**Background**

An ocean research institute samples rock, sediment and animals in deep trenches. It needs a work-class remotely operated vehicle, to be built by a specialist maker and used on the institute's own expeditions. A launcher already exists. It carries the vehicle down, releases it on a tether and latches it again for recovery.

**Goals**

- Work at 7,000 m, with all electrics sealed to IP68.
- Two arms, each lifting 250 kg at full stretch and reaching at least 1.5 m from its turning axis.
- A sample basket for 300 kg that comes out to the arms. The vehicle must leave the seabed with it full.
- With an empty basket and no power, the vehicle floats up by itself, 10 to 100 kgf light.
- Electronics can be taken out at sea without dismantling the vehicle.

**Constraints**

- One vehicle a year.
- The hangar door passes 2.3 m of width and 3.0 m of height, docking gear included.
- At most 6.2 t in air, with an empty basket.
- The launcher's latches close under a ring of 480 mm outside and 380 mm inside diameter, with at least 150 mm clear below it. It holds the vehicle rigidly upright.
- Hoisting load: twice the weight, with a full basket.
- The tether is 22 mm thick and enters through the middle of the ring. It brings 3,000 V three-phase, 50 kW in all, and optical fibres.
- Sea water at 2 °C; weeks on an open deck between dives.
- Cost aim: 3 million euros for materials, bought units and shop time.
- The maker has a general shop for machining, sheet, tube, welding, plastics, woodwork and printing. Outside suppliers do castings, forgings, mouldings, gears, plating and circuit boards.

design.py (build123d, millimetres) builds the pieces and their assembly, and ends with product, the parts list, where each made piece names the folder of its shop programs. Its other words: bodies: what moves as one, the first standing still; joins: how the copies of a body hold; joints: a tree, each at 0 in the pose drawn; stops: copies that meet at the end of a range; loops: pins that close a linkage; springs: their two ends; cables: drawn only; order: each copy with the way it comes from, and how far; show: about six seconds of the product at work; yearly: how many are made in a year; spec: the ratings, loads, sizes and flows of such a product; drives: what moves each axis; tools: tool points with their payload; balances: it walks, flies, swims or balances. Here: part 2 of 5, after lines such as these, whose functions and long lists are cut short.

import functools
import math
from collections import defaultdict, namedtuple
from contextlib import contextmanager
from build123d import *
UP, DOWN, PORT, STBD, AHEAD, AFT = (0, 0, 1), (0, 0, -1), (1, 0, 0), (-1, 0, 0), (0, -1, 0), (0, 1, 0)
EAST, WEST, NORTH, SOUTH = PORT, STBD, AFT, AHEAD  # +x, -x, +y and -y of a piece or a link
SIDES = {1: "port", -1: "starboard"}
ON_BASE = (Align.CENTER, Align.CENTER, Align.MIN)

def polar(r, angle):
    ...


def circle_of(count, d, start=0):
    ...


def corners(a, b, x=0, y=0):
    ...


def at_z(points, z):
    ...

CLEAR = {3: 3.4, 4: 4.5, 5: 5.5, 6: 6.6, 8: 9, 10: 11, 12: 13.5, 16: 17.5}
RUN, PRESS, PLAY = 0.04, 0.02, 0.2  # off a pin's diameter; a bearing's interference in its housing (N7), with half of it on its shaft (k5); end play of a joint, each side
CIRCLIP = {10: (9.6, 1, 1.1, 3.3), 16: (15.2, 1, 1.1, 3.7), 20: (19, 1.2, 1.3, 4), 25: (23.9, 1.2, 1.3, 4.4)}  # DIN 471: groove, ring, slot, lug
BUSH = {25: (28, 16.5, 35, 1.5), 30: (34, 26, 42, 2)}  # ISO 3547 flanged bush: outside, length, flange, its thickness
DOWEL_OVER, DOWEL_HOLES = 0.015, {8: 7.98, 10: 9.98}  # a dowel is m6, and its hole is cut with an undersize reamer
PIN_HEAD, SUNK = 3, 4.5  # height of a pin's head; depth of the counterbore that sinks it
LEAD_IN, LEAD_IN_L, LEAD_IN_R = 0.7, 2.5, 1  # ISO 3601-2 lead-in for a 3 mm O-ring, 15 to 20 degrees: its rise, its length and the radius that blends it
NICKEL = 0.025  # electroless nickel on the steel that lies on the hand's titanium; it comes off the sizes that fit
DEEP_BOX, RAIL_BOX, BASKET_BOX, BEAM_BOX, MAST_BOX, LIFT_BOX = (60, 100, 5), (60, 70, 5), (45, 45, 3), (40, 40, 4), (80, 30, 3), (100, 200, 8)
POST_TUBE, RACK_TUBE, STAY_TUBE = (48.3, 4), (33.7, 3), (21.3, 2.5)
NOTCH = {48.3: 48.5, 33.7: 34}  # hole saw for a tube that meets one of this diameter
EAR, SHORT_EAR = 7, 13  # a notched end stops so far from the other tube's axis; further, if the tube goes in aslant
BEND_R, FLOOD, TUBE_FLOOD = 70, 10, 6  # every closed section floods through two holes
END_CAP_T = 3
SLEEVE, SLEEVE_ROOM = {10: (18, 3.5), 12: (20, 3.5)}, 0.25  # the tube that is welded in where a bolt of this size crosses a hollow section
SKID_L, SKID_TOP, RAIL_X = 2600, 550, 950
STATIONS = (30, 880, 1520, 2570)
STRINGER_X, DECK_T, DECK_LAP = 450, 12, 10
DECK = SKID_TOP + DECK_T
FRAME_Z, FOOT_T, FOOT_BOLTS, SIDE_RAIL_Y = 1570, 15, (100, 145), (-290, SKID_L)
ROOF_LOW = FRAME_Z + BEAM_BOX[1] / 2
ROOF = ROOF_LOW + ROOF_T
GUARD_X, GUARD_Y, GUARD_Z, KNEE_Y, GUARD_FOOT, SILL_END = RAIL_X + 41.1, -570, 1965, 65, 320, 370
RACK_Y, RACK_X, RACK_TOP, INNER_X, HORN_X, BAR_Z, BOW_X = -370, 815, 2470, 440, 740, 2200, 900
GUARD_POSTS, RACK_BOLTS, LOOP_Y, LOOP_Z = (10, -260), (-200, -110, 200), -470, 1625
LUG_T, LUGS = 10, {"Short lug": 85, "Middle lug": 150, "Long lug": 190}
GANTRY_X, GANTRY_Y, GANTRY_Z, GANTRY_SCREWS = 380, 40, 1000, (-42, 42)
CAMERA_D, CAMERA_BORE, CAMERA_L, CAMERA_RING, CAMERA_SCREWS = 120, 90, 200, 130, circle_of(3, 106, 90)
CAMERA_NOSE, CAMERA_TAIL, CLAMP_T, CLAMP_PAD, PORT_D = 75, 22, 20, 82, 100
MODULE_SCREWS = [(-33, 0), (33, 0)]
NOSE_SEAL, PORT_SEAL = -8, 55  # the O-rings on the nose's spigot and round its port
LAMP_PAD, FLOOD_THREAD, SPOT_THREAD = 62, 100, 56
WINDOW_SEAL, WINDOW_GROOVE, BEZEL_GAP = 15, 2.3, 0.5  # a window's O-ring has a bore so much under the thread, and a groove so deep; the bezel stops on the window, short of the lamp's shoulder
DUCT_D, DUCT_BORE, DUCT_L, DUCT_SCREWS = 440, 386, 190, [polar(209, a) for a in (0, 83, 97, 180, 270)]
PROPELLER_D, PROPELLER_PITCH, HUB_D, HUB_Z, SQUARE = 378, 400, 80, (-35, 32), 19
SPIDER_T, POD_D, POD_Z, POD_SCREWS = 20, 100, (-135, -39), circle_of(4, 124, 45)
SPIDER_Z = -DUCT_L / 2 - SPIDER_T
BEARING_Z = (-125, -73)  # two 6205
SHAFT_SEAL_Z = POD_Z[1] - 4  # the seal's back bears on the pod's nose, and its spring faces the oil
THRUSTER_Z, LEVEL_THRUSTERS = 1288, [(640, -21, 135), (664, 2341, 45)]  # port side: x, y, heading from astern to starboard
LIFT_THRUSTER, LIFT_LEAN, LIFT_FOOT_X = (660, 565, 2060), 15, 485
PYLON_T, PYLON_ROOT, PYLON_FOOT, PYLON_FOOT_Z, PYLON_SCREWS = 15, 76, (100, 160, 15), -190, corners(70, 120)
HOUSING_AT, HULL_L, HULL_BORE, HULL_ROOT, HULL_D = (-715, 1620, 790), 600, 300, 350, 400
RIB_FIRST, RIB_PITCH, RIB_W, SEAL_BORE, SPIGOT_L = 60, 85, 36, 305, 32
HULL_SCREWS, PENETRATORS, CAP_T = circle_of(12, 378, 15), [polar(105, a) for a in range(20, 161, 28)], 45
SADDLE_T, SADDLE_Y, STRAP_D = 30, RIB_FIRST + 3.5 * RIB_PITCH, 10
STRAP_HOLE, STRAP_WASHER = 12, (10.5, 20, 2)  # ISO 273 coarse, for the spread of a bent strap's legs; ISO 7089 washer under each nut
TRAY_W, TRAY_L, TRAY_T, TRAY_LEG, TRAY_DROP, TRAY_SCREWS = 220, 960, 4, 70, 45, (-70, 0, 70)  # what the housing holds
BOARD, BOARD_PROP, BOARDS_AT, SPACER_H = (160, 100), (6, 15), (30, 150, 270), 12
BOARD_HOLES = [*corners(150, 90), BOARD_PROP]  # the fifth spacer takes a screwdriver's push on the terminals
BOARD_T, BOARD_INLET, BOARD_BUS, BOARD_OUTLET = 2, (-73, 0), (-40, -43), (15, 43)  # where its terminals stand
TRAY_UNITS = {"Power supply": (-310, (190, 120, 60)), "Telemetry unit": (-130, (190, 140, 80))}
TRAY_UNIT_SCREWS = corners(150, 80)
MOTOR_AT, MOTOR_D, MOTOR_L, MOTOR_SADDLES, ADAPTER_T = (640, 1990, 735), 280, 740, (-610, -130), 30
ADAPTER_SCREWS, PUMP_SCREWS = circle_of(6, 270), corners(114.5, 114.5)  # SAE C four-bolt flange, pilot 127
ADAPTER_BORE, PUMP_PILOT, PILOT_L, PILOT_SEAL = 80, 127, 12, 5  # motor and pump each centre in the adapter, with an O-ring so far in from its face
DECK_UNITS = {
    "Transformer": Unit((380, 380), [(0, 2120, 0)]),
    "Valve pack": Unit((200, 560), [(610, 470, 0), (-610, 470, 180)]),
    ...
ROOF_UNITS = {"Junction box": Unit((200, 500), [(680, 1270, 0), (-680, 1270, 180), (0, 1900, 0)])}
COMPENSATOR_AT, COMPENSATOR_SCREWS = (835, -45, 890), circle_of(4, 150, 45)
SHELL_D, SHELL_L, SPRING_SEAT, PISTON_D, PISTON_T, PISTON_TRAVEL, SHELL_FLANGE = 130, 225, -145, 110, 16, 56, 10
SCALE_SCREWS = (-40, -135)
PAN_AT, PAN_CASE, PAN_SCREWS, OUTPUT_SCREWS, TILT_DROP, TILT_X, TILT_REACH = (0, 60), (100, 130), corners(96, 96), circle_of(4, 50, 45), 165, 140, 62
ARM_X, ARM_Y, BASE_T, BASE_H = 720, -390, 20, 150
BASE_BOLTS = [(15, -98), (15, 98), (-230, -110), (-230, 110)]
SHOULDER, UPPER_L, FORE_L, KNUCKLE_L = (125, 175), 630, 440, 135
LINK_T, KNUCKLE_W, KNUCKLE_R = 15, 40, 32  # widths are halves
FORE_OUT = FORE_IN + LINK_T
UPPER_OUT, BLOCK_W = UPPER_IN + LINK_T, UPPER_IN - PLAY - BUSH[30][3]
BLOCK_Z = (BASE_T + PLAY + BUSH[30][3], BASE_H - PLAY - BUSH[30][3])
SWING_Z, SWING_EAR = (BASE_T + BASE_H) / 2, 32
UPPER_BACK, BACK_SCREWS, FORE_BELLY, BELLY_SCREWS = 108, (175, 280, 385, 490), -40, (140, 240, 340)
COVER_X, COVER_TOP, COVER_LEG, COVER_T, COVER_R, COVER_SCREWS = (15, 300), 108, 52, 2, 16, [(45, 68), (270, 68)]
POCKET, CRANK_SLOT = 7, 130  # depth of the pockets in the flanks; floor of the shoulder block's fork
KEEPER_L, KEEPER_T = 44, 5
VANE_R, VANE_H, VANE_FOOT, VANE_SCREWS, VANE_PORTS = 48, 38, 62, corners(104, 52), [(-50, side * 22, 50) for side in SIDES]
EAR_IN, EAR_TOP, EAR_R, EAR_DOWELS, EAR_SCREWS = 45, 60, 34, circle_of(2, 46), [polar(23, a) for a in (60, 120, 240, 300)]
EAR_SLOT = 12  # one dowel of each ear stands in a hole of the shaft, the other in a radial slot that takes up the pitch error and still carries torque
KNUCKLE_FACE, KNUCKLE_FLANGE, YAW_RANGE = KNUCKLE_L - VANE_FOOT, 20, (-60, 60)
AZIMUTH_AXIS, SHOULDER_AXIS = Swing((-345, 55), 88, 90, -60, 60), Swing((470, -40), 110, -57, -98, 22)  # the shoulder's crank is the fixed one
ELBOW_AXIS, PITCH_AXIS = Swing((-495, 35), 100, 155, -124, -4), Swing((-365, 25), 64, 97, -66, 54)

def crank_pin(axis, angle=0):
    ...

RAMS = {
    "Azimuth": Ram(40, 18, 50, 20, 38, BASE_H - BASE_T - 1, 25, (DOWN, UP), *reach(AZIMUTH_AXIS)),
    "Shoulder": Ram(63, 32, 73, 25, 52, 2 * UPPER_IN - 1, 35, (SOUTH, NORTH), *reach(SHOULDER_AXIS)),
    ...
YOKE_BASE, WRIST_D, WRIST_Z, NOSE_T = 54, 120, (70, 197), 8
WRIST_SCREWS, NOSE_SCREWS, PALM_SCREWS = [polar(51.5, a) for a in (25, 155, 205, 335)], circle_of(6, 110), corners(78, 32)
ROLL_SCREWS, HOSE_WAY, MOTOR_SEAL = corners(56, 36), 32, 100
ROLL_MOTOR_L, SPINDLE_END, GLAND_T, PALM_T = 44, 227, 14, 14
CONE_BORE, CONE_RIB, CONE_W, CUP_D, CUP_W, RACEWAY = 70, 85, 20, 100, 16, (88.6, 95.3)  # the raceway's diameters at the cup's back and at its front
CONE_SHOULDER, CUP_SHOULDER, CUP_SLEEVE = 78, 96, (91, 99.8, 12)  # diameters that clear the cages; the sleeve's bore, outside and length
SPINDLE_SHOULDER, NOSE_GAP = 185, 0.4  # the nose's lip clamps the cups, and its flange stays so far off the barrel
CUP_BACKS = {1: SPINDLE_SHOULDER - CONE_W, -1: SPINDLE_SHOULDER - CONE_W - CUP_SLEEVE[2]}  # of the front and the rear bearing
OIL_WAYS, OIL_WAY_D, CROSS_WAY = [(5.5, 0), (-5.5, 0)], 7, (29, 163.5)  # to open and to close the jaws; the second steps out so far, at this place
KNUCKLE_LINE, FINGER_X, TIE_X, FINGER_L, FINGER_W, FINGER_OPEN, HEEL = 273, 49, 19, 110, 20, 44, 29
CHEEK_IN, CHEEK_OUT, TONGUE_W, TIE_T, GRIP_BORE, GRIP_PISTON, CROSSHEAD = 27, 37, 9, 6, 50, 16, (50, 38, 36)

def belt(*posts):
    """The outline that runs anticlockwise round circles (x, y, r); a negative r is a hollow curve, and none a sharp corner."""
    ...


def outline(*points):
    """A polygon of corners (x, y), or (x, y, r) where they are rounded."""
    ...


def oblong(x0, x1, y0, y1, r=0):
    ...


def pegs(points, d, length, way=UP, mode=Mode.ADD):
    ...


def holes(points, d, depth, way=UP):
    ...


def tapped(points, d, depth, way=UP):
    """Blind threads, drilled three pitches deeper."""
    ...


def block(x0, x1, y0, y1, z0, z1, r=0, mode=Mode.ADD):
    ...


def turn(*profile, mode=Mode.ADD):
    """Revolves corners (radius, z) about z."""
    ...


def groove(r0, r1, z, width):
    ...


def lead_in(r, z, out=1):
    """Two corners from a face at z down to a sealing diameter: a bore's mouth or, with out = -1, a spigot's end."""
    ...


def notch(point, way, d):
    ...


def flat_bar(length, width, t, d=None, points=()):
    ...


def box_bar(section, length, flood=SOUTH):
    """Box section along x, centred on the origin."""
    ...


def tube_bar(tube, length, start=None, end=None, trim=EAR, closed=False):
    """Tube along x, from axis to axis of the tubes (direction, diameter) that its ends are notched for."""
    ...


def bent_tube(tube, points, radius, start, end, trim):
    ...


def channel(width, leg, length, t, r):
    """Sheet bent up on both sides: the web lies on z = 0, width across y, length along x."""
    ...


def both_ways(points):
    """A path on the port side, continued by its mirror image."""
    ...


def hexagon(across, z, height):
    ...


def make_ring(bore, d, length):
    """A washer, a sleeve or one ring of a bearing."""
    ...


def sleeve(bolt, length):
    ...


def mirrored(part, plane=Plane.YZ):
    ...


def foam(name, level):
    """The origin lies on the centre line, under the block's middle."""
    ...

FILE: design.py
def make_upper_stern_foam():
    return foam("Stern", 2)


# ---------------------------------------------------------------- Rack and guard

ON_RACK = RACK_TUBE[0]
SILL_PATH = both_ways([(GUARD_X, SILL_END, FRAME_Z), (GUARD_X, RACK_Y, FRAME_Z)])
GUARD_PATH = both_ways([(GUARD_X, GUARD_FOOT, FRAME_Z), (GUARD_X, KNEE_Y, GUARD_Z), (GUARD_X, GUARD_Y, GUARD_Z)])
ARCH_PATH = both_ways([(RACK_X, RACK_Y, FRAME_Z), (RACK_X, RACK_Y, RACK_TOP)])
HORN_PATH = [(0, GUARD_Y, GUARD_Z), (0, GUARD_Y, RACK_TOP), (0, RACK_Y, RACK_TOP)]
BOW_PATH, BOW_R = [(0, GUARD_Y, GUARD_Z), (0, GUARD_Y, FRAME_Z), (0, RACK_Y, FRAME_Z)], 110
LOOP_PATH = [(0, LOOP_Y, GUARD_Z), (0, LOOP_Y, LOOP_Z), (0, GUARD_POSTS[1], LOOP_Z)]
STAY_PATH = [(0, -215, 0), (-72, -175, 665), (-72, 175, 665), (0, 215, 0)]
BENT_TUBES = {
    "Rack sill": (RACK_TUBE, SILL_PATH, BEND_R, None, None, 0),
    "Guard hoop": (RACK_TUBE, GUARD_PATH, BEND_R, (AFT, ON_RACK), (AFT, ON_RACK), 0),
    "Rack arch": (RACK_TUBE, ARCH_PATH, BEND_R, (PORT, ON_RACK), (PORT, ON_RACK), EAR),
    "Rack horn": (RACK_TUBE, HORN_PATH, BEND_R, (PORT, ON_RACK), (PORT, ON_RACK), SHORT_EAR),
    "Rack bow": (RACK_TUBE, BOW_PATH, BOW_R, (PORT, ON_RACK), (PORT, ON_RACK), SHORT_EAR),
    "Guard loop": (STAY_TUBE, LOOP_PATH, BOW_R, (AFT, ON_RACK), (UP, ON_RACK), EAR),
    "Duct guard": (STAY_TUBE, STAY_PATH, 45, (AFT, POST_TUBE[0]), (AFT, POST_TUBE[0]), SHORT_EAR),
}  # section, path, bend radius, the tubes that its ends meet, and how far short of their axes it stops


def make_duct_guard():
    return bent_tube(*BENT_TUBES["Duct guard"])


def make_rack_sill():
    with BuildPart() as sill:
        add(bent_tube(*BENT_TUBES["Rack sill"]))
        for side in SIDES:
            holes([(side * (GUARD_X + ON_RACK), y, FRAME_Z) for y in RACK_BOLTS], SLEEVE[10][0] + SLEEVE_ROOM, 2 * ON_RACK, (-side, 0, 0))
    return sill.part


def make_sill_sleeve():
    return sleeve(10, 2 * (GUARD_X - RAIL_X) - POST_TUBE[0])


def make_tube_cap():
    return make_ring(FLOOD, ON_RACK, END_CAP_T)


def make_guard_hoop():
    return bent_tube(*BENT_TUBES["Guard hoop"])


def make_rack_arch():
    return bent_tube(*BENT_TUBES["Rack arch"])


def make_rack_horn():
    return bent_tube(*BENT_TUBES["Rack horn"])


def make_rack_bow():
    return bent_tube(*BENT_TUBES["Rack bow"])


def make_guard_loop():
    return bent_tube(*BENT_TUBES["Guard loop"])


def make_guard_post():
    return tube_bar(RACK_TUBE, GUARD_Z - FRAME_Z, (NORTH, ON_RACK), (NORTH, ON_RACK))


def make_rack_post():
    return tube_bar(RACK_TUBE, RACK_TOP - FRAME_Z, (NORTH, ON_RACK), (NORTH, ON_RACK))


def make_rack_mast():
    with BuildPart() as mast:
        add(box_bar(MAST_BOX, RACK_TOP - FRAME_Z - 20, DOWN))
        for side in SIDES:
            notch((side * (RACK_TOP - FRAME_Z) / 2, 0, 0), NORTH, ON_RACK)
    return mast.part


def make_rack_tie():
    return tube_bar(RACK_TUBE, RACK_Y - GUARD_Y, (NORTH, ON_RACK), (UP, ON_RACK), SHORT_EAR)


def make_lamp_bar():
    return tube_bar(RACK_TUBE, 2 * HORN_X, (UP, ON_RACK), (UP, ON_RACK))


def make_beacon_plate():
    with BuildPart() as plate:
        block(INNER_X + NOTCH[ON_RACK] / 2, RACK_X - NOTCH[ON_RACK] / 2, 2295, 2398, -4, 4)
        holes([(x, y, -4) for x, y in corners(130, 60, 600, 2347)], CLEAR[10], 8)
    return plate.part


def make_beacon_holder():
    """Takes a transponder; its heel is welded to a horn."""
    with BuildPart() as holder:
        with BuildSketch():
            add(belt((0, -22), (125, 0, 75), (0, 22)))
            Circle(NOTCH[ON_RACK] / 2, mode=Mode.SUBTRACT)
            with Locations((125, 0)):
                Circle(55, mode=Mode.SUBTRACT)
        extrude(amount=12)
    return holder.part


def lug(length):
    with BuildPart() as plate:
        with BuildSketch():
            add(belt((4, -23), (length, 0, 20), (4, 23)))
            Circle(NOTCH[ON_RACK] / 2, mode=Mode.SUBTRACT)
        extrude(amount=LUG_T / 2, both=True)
        holes([(length, 0, -LUG_T / 2)], CLEAR[10], LUG_T)
    return plate.part


def make_short_lug():
    return lug(LUGS["Short lug"])


def make_middle_lug():
    return lug(LUGS["Middle lug"])


def make_long_lug():
    return lug(LUGS["Long lug"])


def make_gantry_post():
    return tube_bar(RACK_TUBE, GANTRY_Z - DECK - 10, end=(NORTH, ON_RACK))


def make_gantry_bar():
    return tube_bar(RACK_TUBE, 2 * GANTRY_X + 80)


def make_gantry_foot():
    return flat_bar(120, 50, 10, CLEAR[10], [(x, 0) for x in GANTRY_SCREWS])


# ---------------------------------------------------------------- Cameras and lamps


def make_camera_barrel():
    with BuildPart() as barrel:
        r, bore = CAMERA_D / 2, CAMERA_BORE / 2
        turn((bore + 1, 0), (r, 0), (r, CAMERA_L), (bore + 1, CAMERA_L), (bore, CAMERA_L - 2), (bore, 2))
        tapped(CAMERA_SCREWS, 5, 12)
    return barrel.part


def make_camera_nose():
    with BuildPart() as nose:
        r, spigot, bore, top = CAMERA_RING / 2, CAMERA_BORE / 2 - 0.05, PORT_D / 2 + 0.05, CAMERA_NOSE
        turn((36, -15), (spigot - 1, -15), (spigot, -14), (spigot, 0), (r - 1, 0), (r, 1), (r, top - 4), (r - 4, top), (bore, top), (bore, top - 28), (36, top - 28))
        groove(r - 1.5, r, 36, 2)
        groove(CAMERA_BORE / 2 - 2.4, spigot, NOSE_SEAL - 2, 4)
        groove(bore, PORT_D / 2 + 2.4, PORT_SEAL - 2, 4)
    return nose.part


def make_camera_tail():
    with BuildPart() as tail:
        r, spigot = CAMERA_RING / 2, CAMERA_BORE / 2 - 0.05
        turn((0, -CAMERA_TAIL), (r - 3, -CAMERA_TAIL), (r, 3 - CAMERA_TAIL), (r, 0), (spigot, 0), (spigot, 15), (spigot - 1, 16), (0, 16))
        groove(CAMERA_BORE / 2 - 2.4, spigot, 6, 4)
        holes([(0, 0, -CAMERA_TAIL)], 16, CAMERA_TAIL + 16)
        holes(CAMERA_SCREWS, CLEAR[5], CAMERA_TAIL, DOWN)
        tapped(at_z(MODULE_SCREWS, 16), 4, 10, DOWN)
    return tail.part


def block_camera(*lens):
    """It stands on a foot with a passage for the leads."""
    with BuildPart() as module:
        block(-39, 39, -20, 20, 0, 4, 4)
        block(-14, 14, -20, 20, 4, 40)
        block(-26, 26, -26, 26, 40, 150, 4)
        turn((0, 150), (25, 150), *lens)
        holes([(0, 0)], 16, 20)
        holes(MODULE_SCREWS, CLEAR[4], 4)
    return module.part


def make_camera_module():
    return block_camera((25, 220), (0, 220))


def make_fisheye_module():
    """Its lens looks out from the centre of the dome."""
    front = CAMERA_L + CAMERA_NOSE - 16 + 12
    return block_camera((25, front, 20), (0, front))


def make_flat_port():
    r = PORT_D / 2
    with BuildPart() as port:
        turn((0, 0), (r - LEAD_IN, 0), (r, LEAD_IN_L), (r, 24), (0, 24))
    return port.part


def make_dome_port():
    with BuildPart() as dome:
        r = PORT_D / 2
        with BuildSketch(Plane.XZ):
            add(oblong(0, r, 0, 28))
            with Locations((0, 28)):
                Circle(r)
                Circle(38, mode=Mode.SUBTRACT)
            add(oblong(0, 38, 0, 28), mode=Mode.SUBTRACT)
            add(outline((0, 0), (r - LEAD_IN, 0), (r, LEAD_IN_L), (r, 28 + r), (0, 28 + r)), mode=Mode.INTERSECT)
        revolve(axis=Axis.Z)
    return dome.part


def make_camera_clamp():
    """A slit ring; the pad on +x takes the pivot screw."""
    r = CAMERA_D / 2
    with BuildPart() as clamp:
        with BuildSketch():
            add(belt((CLAMP_PAD, -20), (CLAMP_PAD, 20), (0, 0, r + 10)))
            add(oblong(-16, 16, r, r + 30, 3))
            Circle(r, mode=Mode.SUBTRACT)
            add(oblong(-1.5, 1.5, 0, r + 40), mode=Mode.SUBTRACT)
        extrude(amount=CLAMP_T / 2, both=True)
        tapped([(CLAMP_PAD, 0, 0)], 10, 13, WEST)
        holes([(0, r + 20, 0)], CLEAR[6], 16, WEST)
        holes([(0, r + 20, 0)], 6, 16, EAST)
    return clamp.part


def pivot_boss():
    pegs([(0, 0, 0)], 34, LAMP_PAD, EAST)
    holes([(LAMP_PAD, 0, 0)], 10, 16, WEST)


def lamp_front(shoulder, thread, z):
    """Corners from the radius of a lamp's shoulder, along its thread, to the face that its window seals on."""
    r, seal, face = thread / 2, (thread - WINDOW_SEAL) / 2, z + 18
    return (shoulder, z - BEZEL_GAP), (r, z - BEZEL_GAP), (r, face), (seal + 4, face), (seal + 4, face - WINDOW_GROOVE), (seal, face - WINDOW_GROOVE), (seal, face), (0, face)


def make_floodlight():
    with BuildPart() as lamp:
        turn((0, -105), (12, -105), (12, -70), (38, -62), (46, -45), (46, -25), (52, -25), (52, -15), (46, -15), (46, 25), (55, 32), *lamp_front(55, FLOOD_THREAD, 60))
        pivot_boss()
    return lamp.part


def make_spotlight():
    with BuildPart() as lamp:
        turn((0, -85), (11, -85), (13, -48), (30, -44, 8), (42, -20, 25), (42, 22, 25), *lamp_front(33, SPOT_THREAD, 40))
        pivot_boss()
    return lamp.part


def make_strobe():
    with BuildPart() as strobe:
        turn((0, -150), (12, -150), (12, -115), (44, -110), (48, -104), (48, 25), *lamp_front(36, SPOT_THREAD, 40))
        for z in (-90, -60, -35):
            groove(44, 48, z, 8)
        pivot_boss()
    return strobe.part


def make_sonar():
    with BuildPart() as sonar:
        turn((0, -200), (12, -200), (14, -155), (50, -150), (50, 85), (55, 88), (55, 140, 18), (0, 140))
        for z in (-125, -95, -60, 45, 70):
            groove(46, 50, z, 8)
        pivot_boss()
    return sonar.part


def bezel(thread, d, length):
    """Screws onto a lamp, and holds its window at z = 18 to 26."""
    r, bore = d / 2, thread / 2
    with BuildPart() as ring:
        turn((bore, 0), (r - 2, 0), (r, 2), (r, length - 10), (r - 6, length), (bore - 1, length), (bore - 6, 28), (bore - 6, 26), (bore - 1.5, 26), (bore - 1.5, 19), (bore + 0.5, 19), (bore + 0.5, 15), (bore, 15))
    return ring.part


def make_flood_bezel():
    return bezel(FLOOD_THREAD, 128, 56)


def make_spot_bezel():
    return bezel(SPOT_THREAD, 78, 44)


def make_rotator_case():
    """Electric rotator with a worm gear; its foot stands on z = 0."""
    d, length = PAN_CASE
    with BuildPart() as case:
        block(-60, 60, -60, 60, 0, 10, 10)
        turn((0, 10), (d / 2, 10), (d / 2, length - 5), (d / 2 - 5, length), (0, length))
        holes([(0, 0, length)], 40, 30, DOWN)
        holes(PAN_SCREWS, CLEAR[8], 10)
    return case.part


def make_rotator_output():
    with BuildPart() as output:
        turn((0, -29), (19.95, -29), (19.95, 1), (36, 1), (36, 15), (0, 15))
        holes(at_z(OUTPUT_SCREWS, 15), 6, 12, DOWN)
    return output.part


def make_pan_plate():
    with BuildPart() as plate:
        extrude(belt((0, 0, 40), (TILT_X + 12, -60), (TILT_X + 12, 60)), 12)
        holes(OUTPUT_SCREWS, CLEAR[6], 12)
    return plate.part


def make_tilt_plate():
    with BuildPart() as plate:
        extrude(outline((-60, -60, 10), (60, -60, 10), (60, TILT_DROP - 12), (-60, TILT_DROP - 12)), 12)
        holes(PAN_SCREWS, 8, 12)
    return plate.part


def make_tilt_arm():
    """Carries the camera's clamp ahead of the rotator."""
    with BuildPart() as arm:
        extrude(belt((0, 0, 36), (TILT_REACH, 0, 18)), LUG_T)
        holes(OUTPUT_SCREWS, CLEAR[6], LUG_T)
        holes([(TILT_REACH, 0)], CLEAR[10], LUG_T)
    return arm.part


# ---------------------------------------------------------------- Thrusters


def make_duct():
    r, bore, end = DUCT_D / 2, DUCT_BORE / 2, DUCT_L / 2
    with BuildPart() as duct:
        turn((bore, end, 2), (bore + 14, end, 2), (r, -50, 200), (r, -end, 4), (bore + 7, -end, 3), (bore, -60, 100))
        tapped(at_z(DUCT_SCREWS, -end), 6, 18)
    return duct.part


def blade_section(r, chord, t):
    """A lens on the helix at radius r, in the plane that touches that cylinder."""
    along, rise = polar(1, math.degrees(math.atan(PROPELLER_PITCH / (2 * math.pi * r))))
    with BuildSketch(Plane((r, 0, 0), x_dir=(0, along, rise), z_dir=EAST)) as section:
        Ellipse(chord / 2, t / 2)
    return section.sketch


def make_propeller():
    with BuildPart() as blade:
        loft([blade_section(*row) for row in ((30, 64, 30), (80, 104, 20), (135, 158, 13), (165, 158, 8), (192, 110, 6))])
        Cylinder(PROPELLER_D / 2, DUCT_L, mode=Mode.INTERSECT)
    with BuildPart() as propeller:
        turn((0, HUB_Z[0]), (HUB_D / 2, HUB_Z[0]), (HUB_D / 2, HUB_Z[1], 5), (0, HUB_Z[1]))
        with PolarLocations(0, 3):
            add(blade.part)
        Box(SQUARE + 0.2, SQUARE + 0.2, DUCT_L, mode=Mode.SUBTRACT)
    return propeller.part


def make_spider():
    with BuildPart() as spider:
        with BuildSketch():
            Circle(72)
            with PolarLocations(0, 2, 0, 180):
                Rectangle(2 * DUCT_SCREWS[0][0], 14)
            add(outline((-34, 60), (34, 60), (7, 170), (-7, 170)))  # the pylon's strut carries the thrust
            with Locations(*DUCT_SCREWS):
                Circle(11)
            add(belt(*[(*point, 11) for point in DUCT_SCREWS[1:3]]))
            Circle(POD_D / 2 + 0.2, mode=Mode.SUBTRACT)
        extrude(amount=SPIDER_T)
        holes(DUCT_SCREWS, CLEAR[6], SPIDER_T)
        holes(POD_SCREWS, 8, SPIDER_T)
    return spider.part


def make_level_pylon():
    """x runs along the thruster's axis, y up from it."""
    top = ROOF_LOW - THRUSTER_Z - PYLON_FOOT[2]
    with BuildPart() as pylon:
        extrude(outline((SPIDER_Z, PYLON_ROOT), (SPIDER_Z, 192), (SPIDER_Z - 12, 196), (SPIDER_Z - 12, top), (PYLON_FOOT_Z - 68, top), (SPIDER_Z - 45, PYLON_ROOT)), PYLON_T / 2, both=True)
    return pylon.part


def make_lift_pylon():
    """x runs along the thruster's axis, y inboard from it."""
    up, lean = polar(1, LIFT_LEAN)
    drop = ROOF + PYLON_FOOT[2] - LIFT_THRUSTER[2]
    heel, toe = ((-lean * x + up * drop, -up * x - lean * drop) for x in (LIFT_FOOT_X - LIFT_THRUSTER[0] + step for step in (-68, 68)))
    with BuildPart() as pylon:
        extrude(outline((SPIDER_Z, PYLON_ROOT), (SPIDER_Z, 192), heel, toe, (SPIDER_Z - 45, PYLON_ROOT)), PYLON_T / 2, both=True)
    return pylon.part


def make_pylon_foot():
    return flat_bar(*PYLON_FOOT, CLEAR[10], PYLON_SCREWS)


def make_thruster_pod():
    (rear, nose), r, seat = POD_Z, POD_D / 2, BEARING_Z[1] + 15
    with BuildPart() as pod:
        turn((26.5, rear), (72, rear), (72, SPIDER_Z), (r, SPIDER_Z), (r, -85), (HUB_D / 2, nose), (14, nose), (14, SHAFT_SEAL_Z), (20, SHAFT_SEAL_Z),
             (20, seat + 4), (20.5, seat + 2), (22.5, seat + 2), (22.5, seat), (26 - PRESS / 2, seat), (26 - PRESS / 2, rear + 1))
        groove(25, 28.35, rear + 3, 4)
        holes(at_z(POD_SCREWS, rear), CLEAR[8], SPIDER_Z - rear)
    return pod.part


SHAFT_Z = (-148, 58)


def make_thruster_shaft():
    (rear, tip), (first, second), seat = SHAFT_Z, BEARING_Z, 12.5 + PRESS / 4
    with BuildPart() as shaft:
        turn((0, rear), (12, rear), (seat, rear + 0.5), (seat, first + 15), (15.5, first + 15), (15.5, second), (seat, second), (seat, HUB_Z[1] - 2),
             (4.7, HUB_Z[1] - 2), (4.7, HUB_Z[1] + 2), (6, HUB_Z[1] + 2), (6, tip - 1.3), (4.7, tip), (0, tip))
        for z0, z1 in ((rear, first - 3), (HUB_Z[0], HUB_Z[1] - 2)):
            with BuildSketch(Plane.XY.offset(z0)):
                Circle(13)
                Rectangle(SQUARE, SQUARE, mode=Mode.SUBTRACT)
            extrude(amount=z1 - z0, mode=Mode.SUBTRACT)
    return shaft.part


THRUSTER_PORTS, THRUSTER_DRAIN = [(side * 22, 0, -185) for side in SIDES], (0, -28, -185)


def make_thruster_motor():
    """Its face lies on z = 0, and its spigot holds the rear bearing. Its case oil fills the pod, and leaves by the drain."""
    with BuildPart() as motor:
        turn((22.5, 10), *lead_in(25.95, 10, -1), (25.95, 0), (72, 0), (72, -12), (50, -12), (50, -70), (54, -76), (54, -135), (44, -165), (0, -165), (0, -90), (35, -90), (35, -20), (22.5, -20))
        pegs(THRUSTER_PORTS, 26, 22)
        pegs([THRUSTER_DRAIN], 16, 22)
        holes(POD_SCREWS, CLEAR[8], 12, DOWN)
    return motor.part


def make_thruster_rotor():
    with BuildPart() as rotor:
        turn((0, -89.8), (34.9, -89.8), (34.9, -20.2), (20, -20.2), (20, 5), (0, 5))
        block(-SQUARE / 2 - 0.05, SQUARE / 2 + 0.05, -SQUARE / 2 - 0.05, SQUARE / 2 + 0.05, -15, 5, mode=Mode.SUBTRACT)
    return rotor.part


# ---------------------------------------------------------------- Pressure housing


def make_housing_barrel():
    """One half, from the middle weld to its flange; in halves."""
    root, tip, bore = HULL_ROOT / 2, HULL_D / 2, HULL_BORE / 2
    ribs = [corner for k in range(6) for z in [RIB_FIRST + k * RIB_PITCH]
            for corner in ((root, z - RIB_W / 2, 8), (tip, z - RIB_W / 2, 15), (tip, z + RIB_W / 2, 15), (root, z + RIB_W / 2, 8))]
    with BuildPart() as barrel:
        turn((bore, 0), (root, 0), *ribs, (root, HULL_L - 45, 8), (tip, HULL_L - 45, 4), (tip, HULL_L), (SEAL_BORE / 2 + 1.5, HULL_L), (SEAL_BORE / 2, HULL_L - 4),
             (SEAL_BORE / 2, HULL_L - SPIGOT_L - 3), (bore, HULL_L - SPIGOT_L - 6))
        tapped(at_z(HULL_SCREWS, HULL_L), 8, 18, DOWN)
    return barrel.part


SEAL_GROOVES = (-14, -26)


def closure(*crown):
    """A flange on z = 0 with its spigot and two O-ring grooves, under the given crown."""
    spigot = SEAL_BORE / 2 - 0.05
    turn((spigot - 1, -SPIGOT_L), (spigot, 1 - SPIGOT_L), (spigot, 0), (HULL_D / 2, 0), (HULL_D / 2, 23), (HULL_D / 2 - 2, 25), *crown)
    for z in SEAL_GROOVES:
        groove(SEAL_BORE / 2 - 4, spigot, z, 6.6)
    holes(HULL_SCREWS, CLEAR[8], 25)


def make_housing_dome():
    with BuildPart() as dome:
        closure((178, 25), (178, 115, 110), (30, 195, 60), (0, 195), (0, 120), (25, 120), (135, 70, 80), (135, -SPIGOT_L))
    return dome.part


def make_housing_cap():
    with BuildPart() as cap:
        closure((175, 25), (165, CAP_T), (0, CAP_T), (0, -SPIGOT_L))
        tapped(at_z(PENETRATORS, CAP_T), 16, 20, DOWN)
        holes(at_z(PENETRATORS, CAP_T), 14, CAP_T + SPIGOT_L, DOWN)
        tapped([(x, 0, -SPIGOT_L) for x in TRAY_SCREWS], 6, 14)
    return cap.part


def make_chassis():
    with BuildPart() as chassis:
        add(channel(TRAY_L, TRAY_LEG, TRAY_W, TRAY_T, 6))
        holes([(x, -TRAY_L / 2, TRAY_DROP) for x in TRAY_SCREWS], CLEAR[6], TRAY_L, NORTH)
        holes([(x, y + at) for at, _ in TRAY_UNITS.values() for x, y in TRAY_UNIT_SCREWS], CLEAR[4], TRAY_T)
        holes([(x, y + at) for at in BOARDS_AT for x, y in BOARD_HOLES], 3, TRAY_T)
    return chassis.part


def make_chassis_ring():
    """Carries the chassis's free end in the bore."""
    with BuildPart() as ring:
        with BuildSketch():
            Circle(HULL_BORE / 2 - 0.5)
            add([oblong(-85, 85, 35, 105, 20), oblong(-85, 85, -105, -55, 20)], mode=Mode.SUBTRACT)
        extrude(amount=12)
        holes([(x, 0) for x in TRAY_SCREWS], 6, 12)
    return ring.part


def tray_unit(name):
    width, length, height = TRAY_UNITS[name][1]
    with BuildPart() as unit:
        Box(width, length, height, align=ON_BASE)
        with GridLocations(16, 0, 11, 1):
            with Locations((0, 0, height)):
                Box(8, length, 12, mode=Mode.SUBTRACT)
        holes(TRAY_UNIT_SCREWS, 4, 10)
    return unit.part


def make_power_supply():
    return tray_unit("Power supply")


def make_telemetry_unit():
    return tray_unit("Telemetry unit")


def make_driver_board():
    with BuildPart() as board:
        Box(*BOARD, BOARD_T, align=ON_BASE)
        holes(BOARD_HOLES, 3.2, BOARD_T)
    return board.part


def make_board_spacer():
    return make_ring(3.2, 6, SPACER_H)

def saddle(d, height):
    """The barrel's axis lies at (0, height); the strap's legs pass through it."""
    half = d / 2 + STRAP_D / 2 + 15
    with BuildPart() as cradle:
        with BuildSketch():
            add(outline((-half, 0), (half, 0), (half, height - 0.37 * d, 8), (-half, height - 0.37 * d, 8)))
            with Locations((0, height)):
                Circle(d / 2, mode=Mode.SUBTRACT)
        extrude(amount=SADDLE_T / 2, both=True)
        holes([(side * (d + STRAP_D) / 2, 0, 0) for side in SIDES], STRAP_HOLE, height, NORTH)
    return cradle.part


def make_housing_saddle():
    return saddle(HULL_ROOT, HOUSING_AT[2] - DECK)


def make_motor_saddle():
    return saddle(MOTOR_D, MOTOR_AT[2] - DECK)


STRAP_TAIL = DECK_T + 18


def strap(d, height):
    """A U-bolt round a barrel whose axis runs along y through the origin."""
    r, leg = (d + STRAP_D) / 2, height + STRAP_TAIL
    with BuildPart() as bolt:
        with BuildLine() as path:
            Line((r, 0, -leg), (r, 0, 0))
            ThreePointArc((r, 0, 0), (0, 0, r), (-r, 0, 0))
            Line((-r, 0, 0), (-r, 0, -leg))
        with BuildSketch(Plane((r, 0, -leg))):
            Circle(STRAP_D / 2)
        sweep(path=path.wire())
    return bolt.part


def make_housing_strap():
    return strap(HULL_ROOT, HOUSING_AT[2] - DECK)


def make_motor_strap():
    return strap(MOTOR_D, MOTOR_AT[2] - DECK)


# ---------------------------------------------------------------- Hydraulics and power


def make_pump_motor():
    """Its flange lies on z = 0. Its oil also fills the room round the spline."""
    r, pilot = MOTOR_D / 2, (ADAPTER_BORE - RUN) / 2
    with BuildPart() as motor:
        turn((22.6, PILOT_L), *lead_in(pilot, PILOT_L, -1), (pilot, 0), (150, 0), (150, -30), (r, -30), (r, 25 - MOTOR_L), (146, 25 - MOTOR_L), (146, -MOTOR_L), (0, -MOTOR_L), (0, -660), (70, -660), (70, -80), (22.6, -80))
        pegs([(0, 95, -MOTOR_L)], 36, 40, DOWN)
        holes(ADAPTER_SCREWS, 10, 24, DOWN)
    return motor.part


def make_pump_motor_rotor():
    with BuildPart() as rotor:
        turn((0, -659.8), (69.5, -659.8), (69.5, -80.2), (22.5, -80.2), (22.5, 12), (0, 12))
        block(-12.55, 12.55, -12.55, 12.55, -25, 12, mode=Mode.SUBTRACT)
    return rotor.part


def make_pump_adapter():
    bore, seat, floor = ADAPTER_BORE / 2, PUMP_PILOT / 2, ADAPTER_T - PILOT_L - 1
    with BuildPart() as adapter:
        turn((bore, 1), (bore + 1, 0), (154, 0), (155, 1), (155, ADAPTER_T - 2), (153, ADAPTER_T), (seat + 0.5, ADAPTER_T), (seat, ADAPTER_T - 0.5), (seat, floor), (bore, floor))
        for r, z in ((bore, PILOT_SEAL), (seat, ADAPTER_T - PILOT_SEAL)):
            groove(r, r + 2.35, z - 2, 4)
        holes(ADAPTER_SCREWS, CLEAR[10], ADAPTER_T)
        holes(PUMP_SCREWS, 12, ADAPTER_T)
    return adapter.part


PUMP_PORTS = [(-45, 112, 245), (45, 112, 245)]
PUMP_DRAIN = (0, 102, 150)  # on top of its case


def make_pump():
    pilot = PUMP_PILOT / 2 - 0.05
    with BuildPart() as pump:
        block(-76, 76, -76, 76, 0, 20, 16)
        turn((0, -PILOT_L), (pilot - LEAD_IN, -PILOT_L), (pilot, LEAD_IN_L - PILOT_L), (pilot, 80), (88, 115), (88, 200), (0, 200))
        block(-92, 92, -92, 92, 200, 285, 22)
        block(95, 135, -40, 40, 190, 300, 8)
        block(80, 100, -30, 30, 210, 275)
        pegs(PUMP_PORTS, 44, 22, SOUTH)
        pegs([PUMP_DRAIN], 26, 22, SOUTH)
        holes([(0, 0, -PILOT_L)], 35.1, 150)
        holes([(0, 0, 29.8)], 90.2, 100.4)
        holes(PUMP_SCREWS, CLEAR[12], 20)
    return pump.part


def make_pump_shaft():
    with BuildPart() as shaft:
        pegs([(0, 0, -16)], 35, 153.8)
        pegs([(0, 0, 30)], 90, 100)
        block(-12.5, 12.5, -12.5, 12.5, -52, -16)
    return shaft.part


def unit_foot(name, margin=18):
    a, b = {**DECK_UNITS, **ROOF_UNITS}[name].holes
    block(-a / 2 - margin, a / 2 + margin, -b / 2 - margin, b / 2 + margin, 0, 10, 12)
    holes(corners(a, b), CLEAR[10], 10)


TRANSFORMER_H, TRANSFORMER_GLANDS = 520, circle_of(4, 220, 45)


def make_transformer():
    with BuildPart() as can:
        unit_foot("Transformer")
        turn((0, 10), (200, 10), (200, TRANSFORMER_H - 40), (218, TRANSFORMER_H - 40), (218, TRANSFORMER_H - 5), (213, TRANSFORMER_H), (0, TRANSFORMER_H))
        pegs(at_z(TRANSFORMER_GLANDS, TRANSFORMER_H), 40, 40)
    return can.part


VALVE_PORTS = [(170, -210 + 60 * k, z) for z in (45, 100) for k in range(8)]
VALVE_MAINS = [(-160, y, 70) for y in (-150, 0, 150)]  # supply, control lead, return


def make_valve_pack():
    """Four proportional valves on a manifold, under an oil-filled lid; the other ports take drain hoses."""
    with BuildPart() as pack:
        unit_foot("Valve pack")
        block(-130, 130, -255, 255, 10, 130, 6)
        block(-115, 115, -240, 240, 130, 235, 30)
        fillet(pack.edges().group_by(Axis.Z)[-1], 15)
        pegs(VALVE_PORTS, 24, 42, WEST)
        pegs(VALVE_MAINS, 34, 32, EAST)
    return pack.part


ARM_PORTS = [(-75 + 50 * k, -175, z) for z in (70, 130, 190, 250) for k in range(4)]
ARM_MAINS = [(0, 175, z) for z in (250, 170, 90)]  # control lead, supply, return


def make_arm_valve_pack():
    with BuildPart() as pack:
        unit_foot("Arm valve pack")
        block(-118, 118, -145, 145, 10, 300, 8)
        block(-108, 108, -135, 135, 300, 520, 30)
        fillet(pack.edges().group_by(Axis.Z)[-1], 20)
        pegs(ARM_PORTS, 20, 32, NORTH)
        pegs(ARM_MAINS, 30, 32, SOUTH)
    return pack.part


RESERVOIR_PORTS = [(-220, y, 125 + z) for y, z in circle_of(5, 120, 90)]
RESERVOIR_DRAIN = (-160, 0, 240)  # takes the pump's leakage


def make_reservoir():
    with BuildPart() as tank:
        unit_foot("Reservoir")
        block(-100, 100, -50, 50, 10, 60)
        pegs([(-190, 0, 125)], 190, 350, EAST)
        pegs([(150, 0, 125)], 214, 40, EAST)
        pegs(RESERVOIR_PORTS, 34, 32, EAST)
        pegs([RESERVOIR_DRAIN], 26, 32, DOWN)
    return tank.part


FILTER_PORTS = [(x, -95, z) for x, z in corners(48, 44, 0, 380)]


def make_oil_filter():
    with BuildPart() as bowl:
        unit_foot("Oil filter")
        turn((0, 10), (55, 10), (55, 330), (66, 335), (66, 430, 12), (0, 430))
        pegs([(0, 95, 380)], 38, 50, SOUTH)
        pegs(FILTER_PORTS, 30, 50, NORTH)
    return bowl.part


GYRO_H = 560


def make_gyro():
    with BuildPart() as bottle:
        unit_foot("Gyro")
        turn((0, 10), (105, 10), (105, GYRO_H - 50), (115, GYRO_H - 50), (115, GYRO_H - 5), (110, GYRO_H), (14, GYRO_H), (14, GYRO_H + 40), (0, GYRO_H + 40))
    return bottle.part


BOX_GLANDS = [(-175, -180 + 90 * k, z) for z in (170, 245, 320) for k in range(5)]


def make_junction_box():
    """It hangs from the roof, so its z points down."""
    with BuildPart() as box:
        unit_foot("Junction box")
        block(-90, 90, -190, 190, 10, 120)
        block(-140, 140, -225, 225, 120, 370, 16)
        block(-150, 150, -235, 235, 370, 400, 20)
        pegs(BOX_GLANDS, 32, 37, EAST)
    return box.part


def make_compensator_bracket():
    """The post stands on +x."""
    post = math.dist(COMPENSATOR_AT[:2], (RAIL_X, STATIONS[0]))
    with BuildPart() as bracket:
        with BuildSketch():
            add(belt((post - 6, -30), (post - 6, 30), (0, 0, 86)))
            Circle(SHELL_D / 2 + 0.5, mode=Mode.SUBTRACT)
            with Locations((post, 0)):
                Circle(NOTCH[POST_TUBE[0]] / 2, mode=Mode.SUBTRACT)
        extrude(amount=10)
        holes(COMPENSATOR_SCREWS, 6, 10)
    return bracket.part


def make_compensator_shell():
    """Open to the sea from below; it seats the spring and guides the piston's rod."""
    r, top = SHELL_D / 2, SHELL_FLANGE
    with BuildPart() as shell:
        turn((50, top), (84, top), (84, 0), (r, 0), (r, 2 - SHELL_L), (r - 2, -SHELL_L), (55, -SHELL_L), (55, SPRING_SEAT - 15), (8, SPRING_SEAT - 15), (8, SPRING_SEAT), (50, SPRING_SEAT))
        holes(COMPENSATOR_SCREWS, CLEAR[6], top)
        holes(at_z(circle_of(3, 42), SPRING_SEAT), 10, 15, DOWN)
        tapped([(-r, 0, z) for z in SCALE_SCREWS], 5, 8, EAST)
    return shell.part


CAP_ROOM = PISTON_T + PISTON_TRAVEL


def make_compensator_cap():
    r = PISTON_D / 2
    with BuildPart() as cap:
        turn((r + 1, 0), (84, 0), (84, 10), (SHELL_D / 2, 10), (SHELL_D / 2, CAP_ROOM + 12), (SHELL_D / 2 - 4, CAP_ROOM + 16), (0, CAP_ROOM + 16), (0, CAP_ROOM), (r, CAP_ROOM), (r, 2))
        holes([(0, 0, CAP_ROOM)], 16, 16)
        holes(COMPENSATOR_SCREWS, CLEAR[6], 10)
    return cap.part


def make_compensator_piston():
    r, tail = PISTON_D / 2 - 0.1, SPRING_SEAT - SHELL_FLANGE - PISTON_TRAVEL - 15
    with BuildPart() as piston:
        turn((0, tail), (7, tail), (7.9, tail + 1), (7.9, -8), (32, -8), (32, 0), (r, 0), (r, PISTON_T - 1), (r - 1, PISTON_T), (0, PISTON_T))
        groove(PISTON_D / 2 - 2.3, r, PISTON_T / 2 - 2, 4)
    return piston.part


SPRING_L = SHELL_FLANGE - SPRING_SEAT + PISTON_TRAVEL / 2
SPRING_WIRE, SPRING_D, SPRING_COILS, SPRING_FREE = 7, 80, 9, 265  # 0.5 bar on the piston


def make_compensator_spring():
    return make_ring(SPRING_D - 2 * SPRING_WIRE, SPRING_D, SPRING_L)


def make_level_scale():
    with BuildPart() as scale:
        block(-SHELL_L + 5, -20, -13, 13, 0, 5, 4)
        holes([(z, 0) for z in SCALE_SCREWS], CLEAR[5], 5)
    return scale.part


def make_hose_union():
    with BuildPart() as union:
        turn((4, -14), (8, -14), (8, 0), (9, 0), (9, 36), (4, 36))
        hexagon(22, 0, 10)
        hexagon(22, 16, 14)
        holes([(0, 0)], 8, 36)
    return union.part


# ---------------------------------------------------------------- Arms


def headed_pin(d, grip, coat=0):
    """Its head bears on z = 0, and its circlip on z = -grip."""
    floor, _, slot, _ = CIRCLIP[d]
    r, end = (d - RUN) / 2 - coat, -grip - slot - 2.5
    with BuildPart() as pin:
        turn((0, end), (r - 0.5, end), (r, end + 0.5), (r, 0), (d / 2 + 3, 0), (d / 2 + 3, PIN_HEAD - 0.5), (d / 2 + 2.5, PIN_HEAD), (0, PIN_HEAD))
        groove(floor / 2, r, -grip - slot, slot)
    return pin.part


def pivot_pin(d, length):
    """Tapped at both ends for its keepers."""
    r, end = (d - RUN) / 2, length / 2
    with BuildPart() as pin:
        turn((0, -end), (r - 1, -end), (r, 1 - end), (r, end - 1), (r - 1, end), (0, end))
        for side in SIDES:
            tapped([(0, 0, side * end)], 8, 14, (0, 0, -side))
    return pin.part


HEADED_PINS = {
    "Basket pin": (20, 50), "Swing pin": (20, 2 * SWING_EAR), "Shoulder crank pin": (25, 2 * (BLOCK_W - SUNK)), "Anchor pin": (25, 2 * UPPER_OUT),
    "Forearm pin": (25, 2 * (FORE_OUT - SUNK)), "Pitch crank pin": (25, 2 * (KNUCKLE_W - SUNK)),
    "Finger pin": (16, 2 * CHEEK_OUT), "Jaw pin": (10, 2 * FINGER_W), "Tie pin": (10, 2 * (CHEEK_IN - PLAY)),
}  # diameter, and the width that each passes through
PIVOT_PINS = {"Azimuth pin": (30, BASE_H + BASE_T), "Base pin": (20, BASE_H + BASE_T), "Shoulder pin": (30, 2 * UPPER_OUT), "Elbow pin": (25, 2 * UPPER_OUT), "Pitch pin": (25, 2 * FORE_OUT)}


def make_basket_pin():
    return headed_pin(*HEADED_PINS["Basket pin"])


def make_swing_pin():
    return headed_pin(*HEADED_PINS["Swing pin"])


def make_shoulder_crank_pin():
    return headed_pin(*HEADED_PINS["Shoulder crank pin"])


def make_anchor_pin():
    return headed_pin(*HEADED_PINS["Anchor pin"])


def make_forearm_pin():
    return headed_pin(*HEADED_PINS["Forearm pin"])


def make_pitch_crank_pin():
    return headed_pin(*HEADED_PINS["Pitch crank pin"])


def make_finger_pin():
    return headed_pin(*HEADED_PINS["Finger pin"], NICKEL)


def make_jaw_pin():
    return headed_pin(*HEADED_PINS["Jaw pin"], NICKEL)


def make_tie_pin():
    return headed_pin(*HEADED_PINS["Tie pin"], NICKEL)


def make_azimuth_pin():
    return pivot_pin(*PIVOT_PINS["Azimuth pin"])


def make_base_pin():
    return pivot_pin(*PIVOT_PINS["Base pin"])


def make_shoulder_pin():
    return pivot_pin(*PIVOT_PINS["Shoulder pin"])


def make_elbow_pin():
    return pivot_pin(*PIVOT_PINS["Elbow pin"])


def make_pitch_pin():
    return pivot_pin(*PIVOT_PINS["Pitch pin"])


def make_keeper():
    with BuildPart() as keeper:
        extrude(belt((0, 0, 22), (KEEPER_L, 0, 11)), KEEPER_T)
        holes([(0, 0), (KEEPER_L, 0)], CLEAR[8], KEEPER_T)
    return keeper.part


def make_base_plate():
    with BuildPart() as plate:
        extrude(belt((*BASE_BOLTS[0], 24), (*BASE_BOLTS[1], 24), (*BASE_BOLTS[3], 24), (*AZIMUTH_AXIS.anchor, 30), (-335, -70, 20), (*BASE_BOLTS[2], 24)), BASE_T)
        holes(BASE_BOLTS, CLEAR[12], BASE_T)
        holes([(0, 0)], 30, BASE_T)
        holes([AZIMUTH_AXIS.anchor], 20, BASE_T)
    return plate.part


BASE_WEBS, WEB_ENDS = (-10, -66), (-330, -80)


def make_base_top():
    with BuildPart() as plate:
        extrude(belt((0, 0, 38), (*AZIMUTH_AXIS.anchor, 30), (-330, -66, 18), (-85, -66, 18)), BASE_T)
        holes([(0, 0)], 30, BASE_T)
        holes([AZIMUTH_AXIS.anchor], 20, BASE_T)
        holes([(-KEEPER_L, 0), (AZIMUTH_AXIS.anchor[0] + KEEPER_L, AZIMUTH_AXIS.anchor[1])], 8, BASE_T)
    return plate.part


def make_base_web():
    with BuildPart() as web:
        with BuildSketch():
            add(oblong(*WEB_ENDS, BASE_T, BASE_H))
            with Locations((-255, SWING_Z), (-155, SWING_Z)):
                Circle(32, mode=Mode.SUBTRACT)
        extrude(amount=BASE_T / 2, both=True)
    return web.part


def make_base_rib():
    """Closes the two webs to a box."""
    return flat_bar(BASE_H - BASE_T, BASE_WEBS[0] - BASE_WEBS[1] - BASE_T, BASE_T)


SHOULDER_CRANK = tuple(a + b for a, b in zip(SHOULDER, crank_pin(SHOULDER_AXIS)))


def seats(x, z, d, half, depth):
    """Bores along y from both flanks, each to the given depth."""
    for side in SIDES:
        holes([(x, side * half, z)], d, depth, (0, -side, 0))


def make_shoulder_block():
    (low, high), swing, slot = BLOCK_Z, crank_pin(AZIMUTH_AXIS), RAMS["Azimuth"].head / 2 + 0.5
    with BuildPart() as body:
        flank = belt((-30, low), (40, low), (*SHOULDER_CRANK, 32), (*SHOULDER, 40), (58, high + 12, -12), (-30, high))
        extrude(Plane.XZ * flank, BLOCK_W, both=True)
        ear = belt((-22, 0), (22, 0), (*swing, 22))
        extrude(Plane.XY.offset(SWING_Z) * ear, SWING_EAR, both=True)
        extrude(Plane.XZ.offset(-20) * oblong(-60, 40, SWING_Z - slot, SWING_Z + slot, 11), -100, mode=Mode.SUBTRACT)
        block(CRANK_SLOT, 260, -RAMS["Shoulder"].head / 2 - 0.5, RAMS["Shoulder"].head / 2 + 0.5, 0, 250, mode=Mode.SUBTRACT)
        holes([(0, 0, low)], BUSH[30][0], high - low)
        holes([swing], 20, BASE_H)
        seats(*SHOULDER, BUSH[30][0], BLOCK_W, BLOCK_W)
        seats(*SHOULDER_CRANK, 25, BLOCK_W, BLOCK_W)
        seats(*SHOULDER_CRANK, 36, BLOCK_W, SUNK)
    return body.part


ELBOW_ANCHOR = (UPPER_L + ELBOW_AXIS.anchor[0], ELBOW_AXIS.anchor[1])


def make_right_upper_plate():
    """x runs from shoulder to elbow and y to the arm's back; the pockets face +z."""
    with BuildPart() as plate:
        extrude(belt((0, 0, 48), (150, -30, 40), (480, -36, 36), (UPPER_L, 0, 42), (505, UPPER_BACK - 30, 30), (160, UPPER_BACK - 30, 30)), LINK_T)
        pockets = [outline((x, 12, 8), (x + 56, 12, 8), (x + 70, UPPER_BACK - 24, 8), (x + 14, UPPER_BACK - 24, 8)) for x in range(172, 480, 66)]
        pockets.append(outline((85, -4, 8), (150, -56, 20), (425, -58, 10), (425, -4, 10)))
        for pocket in pockets:
            extrude(Plane.XY.offset(LINK_T) * pocket, -POCKET, mode=Mode.SUBTRACT)
        holes([(0, 0)], 30, LINK_T)
        holes([(UPPER_L, 0), ELBOW_ANCHOR, SHOULDER_AXIS.anchor], 25, LINK_T)
        holes([(KEEPER_L, 0), (UPPER_L - KEEPER_L, 0)], 8, LINK_T)
        tapped([(x, UPPER_BACK, LINK_T / 2) for x in BACK_SCREWS], 6, 14, SOUTH)
    return plate.part


def make_left_upper_plate():
    return mirrored(make_right_upper_plate(), Plane.XY)


def web_plate(screws, half):
    with BuildPart() as plate:
        block(screws[0] - 15, screws[-1] + 15, -half, half, 0, 6, 6)
        holes([(x, side * (half - LINK_T / 2)) for x in screws for side in SIDES], CLEAR[6], 6)
    return plate.part


def make_upper_arm_back():
    return web_plate(BACK_SCREWS, UPPER_OUT)


def make_forearm_belly():
    return web_plate(BELLY_SCREWS, FORE_OUT)


PITCH_ANCHOR = (FORE_L + PITCH_AXIS.anchor[0], PITCH_AXIS.anchor[1])


def make_right_forearm_plate():
    crank = crank_pin(ELBOW_AXIS)
    with BuildPart() as plate:
        extrude(belt((0, 0, -FORE_BELLY), (FORE_L - 60, 0, -FORE_BELLY), (FORE_L, 0, 37), (375, 74, -30), (290, 58, 28), (20, 58, 28), (*crank, 28)), LINK_T)
        for x0, x1 in ((112, 218), (230, 350)):
            extrude(Plane.XY.offset(LINK_T) * oblong(x0, x1, -16, 44 if x1 < 300 else 36, 14), -POCKET, mode=Mode.SUBTRACT)
        holes([(0, 0)], BUSH[25][0], LINK_T)
        holes([(FORE_L, 0), crank, PITCH_ANCHOR], 25, LINK_T)
        holes(at_z([crank, PITCH_ANCHOR], LINK_T), 36, SUNK, DOWN)
        holes([(FORE_L - KEEPER_L, 0)], 8, LINK_T)
        holes(COVER_SCREWS, 6, LINK_T)
        tapped([(x, FORE_BELLY, LINK_T / 2) for x in BELLY_SCREWS], 6, 14, NORTH)
    return plate.part


def make_left_forearm_plate():
    return mirrored(make_right_forearm_plate(), Plane.XY)


def make_forearm_cover():
    """It lies on its back, centred on the origin."""
    width = 2 * (FORE_OUT + COVER_T)
    with BuildPart() as cover:
        add(channel(width, COVER_LEG, COVER_X[1] - COVER_X[0], COVER_T, COVER_R))
        holes([(x - sum(COVER_X) / 2, -width / 2, COVER_TOP - z) for x, z in COVER_SCREWS], CLEAR[6], width, NORTH)
    return cover.part


def make_knuckle():
    crank, slot, neck = crank_pin(PITCH_AXIS), RAMS["Pitch"].head / 2 + 0.5, KNUCKLE_FACE - KNUCKLE_FLANGE
    with BuildPart() as knuckle:
        extrude(Plane.XZ * belt((0, 0, KNUCKLE_R), (KNUCKLE_FACE, -VANE_H), (KNUCKLE_FACE, VANE_H), (*crank, 27)), VANE_FOOT, both=True)
        for side in SIDES:
            block(-70, neck, *sorted((side * KNUCKLE_W, side * 100)), -50, 100, mode=Mode.SUBTRACT)
        block(-70, 36, -slot, slot, -50, 100, 11, Mode.SUBTRACT)
        seats(0, 0, BUSH[25][0], KNUCKLE_W, KNUCKLE_W)
        seats(*crank, 25, KNUCKLE_W, KNUCKLE_W)
        seats(*crank, 36, KNUCKLE_W, SUNK)
        holes([(neck, y, z) for y, z in VANE_SCREWS], CLEAR[10], KNUCKLE_FLANGE, EAST)
    return knuckle.part


def make_yaw_actuator():
    """Its shaft stands on z, and its foot faces -x."""
    toe = 18 - VANE_FOOT
    with BuildPart() as case:
        extrude(belt((0, 0, VANE_R), (toe, VANE_R), (toe, VANE_FOOT), (-VANE_FOOT, VANE_FOOT), (-VANE_FOOT, -VANE_FOOT), (toe, -VANE_FOOT), (toe, -VANE_R)), VANE_H, both=True)
        pegs(VANE_PORTS, 16, 14, DOWN)
        holes([(0, 0, -VANE_H)], 36.1, 2 * VANE_H)
        for side in SIDES:
            holes([(0, 0, side * VANE_H)], 2 * EAR_R + 0.2, 8.1, (0, 0, -side))
        holes([(-VANE_FOOT, y, z) for y, z in VANE_SCREWS], 10, 17, EAST)
    return case.part


def make_yaw_actuator_shaft():
    face, neck = EAR_IN - RUN / 2, VANE_H - 8
    with BuildPart() as shaft:
        turn((0, -face), (EAR_R, -face), (EAR_R, -neck), (18, -neck), (18, neck), (EAR_R, neck), (EAR_R, face), (0, face))
        for side in SIDES:
            holes(at_z(EAR_SCREWS + EAR_DOWELS[:1], side * EAR_IN), 10, 13, (0, 0, -side))
            with BuildSketch(Plane.XY.offset(side * EAR_IN)), Locations(EAR_DOWELS[1]):
                SlotOverall(EAR_SLOT, 10)
            extrude(amount=-side * 13, mode=Mode.SUBTRACT)
    return shaft.part


def make_wrist_yoke():
    r, base = WRIST_D / 2 + 2, WRIST_Z[0] - YOKE_BASE
    with BuildPart() as yoke:
        extrude(Plane.YZ.offset(YOKE_BASE) * belt((EAR_R, -EAR_TOP), (0, 0, r), (EAR_R, EAR_TOP), (-EAR_R, EAR_TOP), (0, 0, r), (-EAR_R, -EAR_TOP)), base)
        for z in (-EAR_TOP, EAR_IN):
            extrude(Plane.XY.offset(z) * belt((0, 0, EAR_R), (YOKE_BASE, -EAR_R), (YOKE_BASE, EAR_R)), EAR_TOP - EAR_IN)
        holes(at_z(EAR_SCREWS, -EAR_TOP), CLEAR[10], 2 * EAR_TOP)
        holes(at_z(EAR_DOWELS, -EAR_TOP), DOWEL_HOLES[10], 2 * EAR_TOP)
        holes([(YOKE_BASE, y, z) for y, z in WRIST_SCREWS + ROLL_SCREWS], CLEAR[8], base, EAST)
        holes([(YOKE_BASE, HOSE_WAY, 0)], 20, base, EAST)  # the wrist's hoses pass here
    return yoke.part


def make_wrist_barrel():
    (rear, front), r, bore, seat = WRIST_Z, WRIST_D / 2, (CUP_D - PRESS) / 2, CUP_BACKS[-1] - CUP_W
    with BuildPart() as barrel:
        turn((43, rear), (r - 1, rear), (r, rear + 1), (r, front), (50.5, front), (bore, front - 1), (bore, seat), (CUP_SHOULDER / 2, seat), (CUP_SHOULDER / 2, rear + 44), (43, rear + 39))
        groove(r - 1, r, rear + 22, 2)
        groove(43, 45.3, MOTOR_SEAL - 2, 4)
        tapped(at_z(WRIST_SCREWS, rear), 8, 16)
        tapped(at_z(NOSE_SCREWS, front), 5, 12, DOWN)
    return barrel.part


def make_wrist_nose():
    front, seat, lip, recess = WRIST_Z[1], CUP_BACKS[1] + CUP_W, CUP_SHOULDER / 2, SPINDLE_SHOULDER + 2
    with BuildPart() as nose:
        turn((lip, seat), (49.95, seat), (49.95, front + NOSE_GAP), (WRIST_D / 2, front + NOSE_GAP), (WRIST_D / 2, front + NOSE_T), (43.1, front + NOSE_T), (43.1, recess), (lip, recess))
        groove(43.1, 45.5, front - 2, 4)
        groove(47.6, 49.95, front - 8, 4)
        holes(at_z(NOSE_SCREWS, front), CLEAR[5], NOSE_T)
    return nose.part


def make_roll_motor():
    """Its back lies on z = 0. The grip's oil passes through its rotary union, and its case oil fills the barrel."""
    with BuildPart() as motor:
        turn((0, 0), (42.9, 0), *lead_in(42.9, ROLL_MOTOR_L, -1)[::-1], (22, ROLL_MOTOR_L), (22, 24), (32, 24), (32, 14), (0, 14))
        holes(ROLL_SCREWS, 8, 12)
    return motor.part


def make_roll_rotor():
    with BuildPart() as rotor:
        pegs([(0, 0, 14.2)], 43.9, ROLL_MOTOR_L - 14.2)
        pegs([(0, 0, 14.2)], 63.9, 9.6)
        block(-12.55, 12.55, -12.55, 12.55, 24, ROLL_MOTOR_L, mode=Mode.SUBTRACT)
        pegs(at_z(OIL_WAYS, 24), OIL_WAY_D - RUN, 12)
        holes(at_z(OIL_WAYS, 24), 4, 12)
    return rotor.part


GLAND_Z = SPINDLE_END - GLAND_T
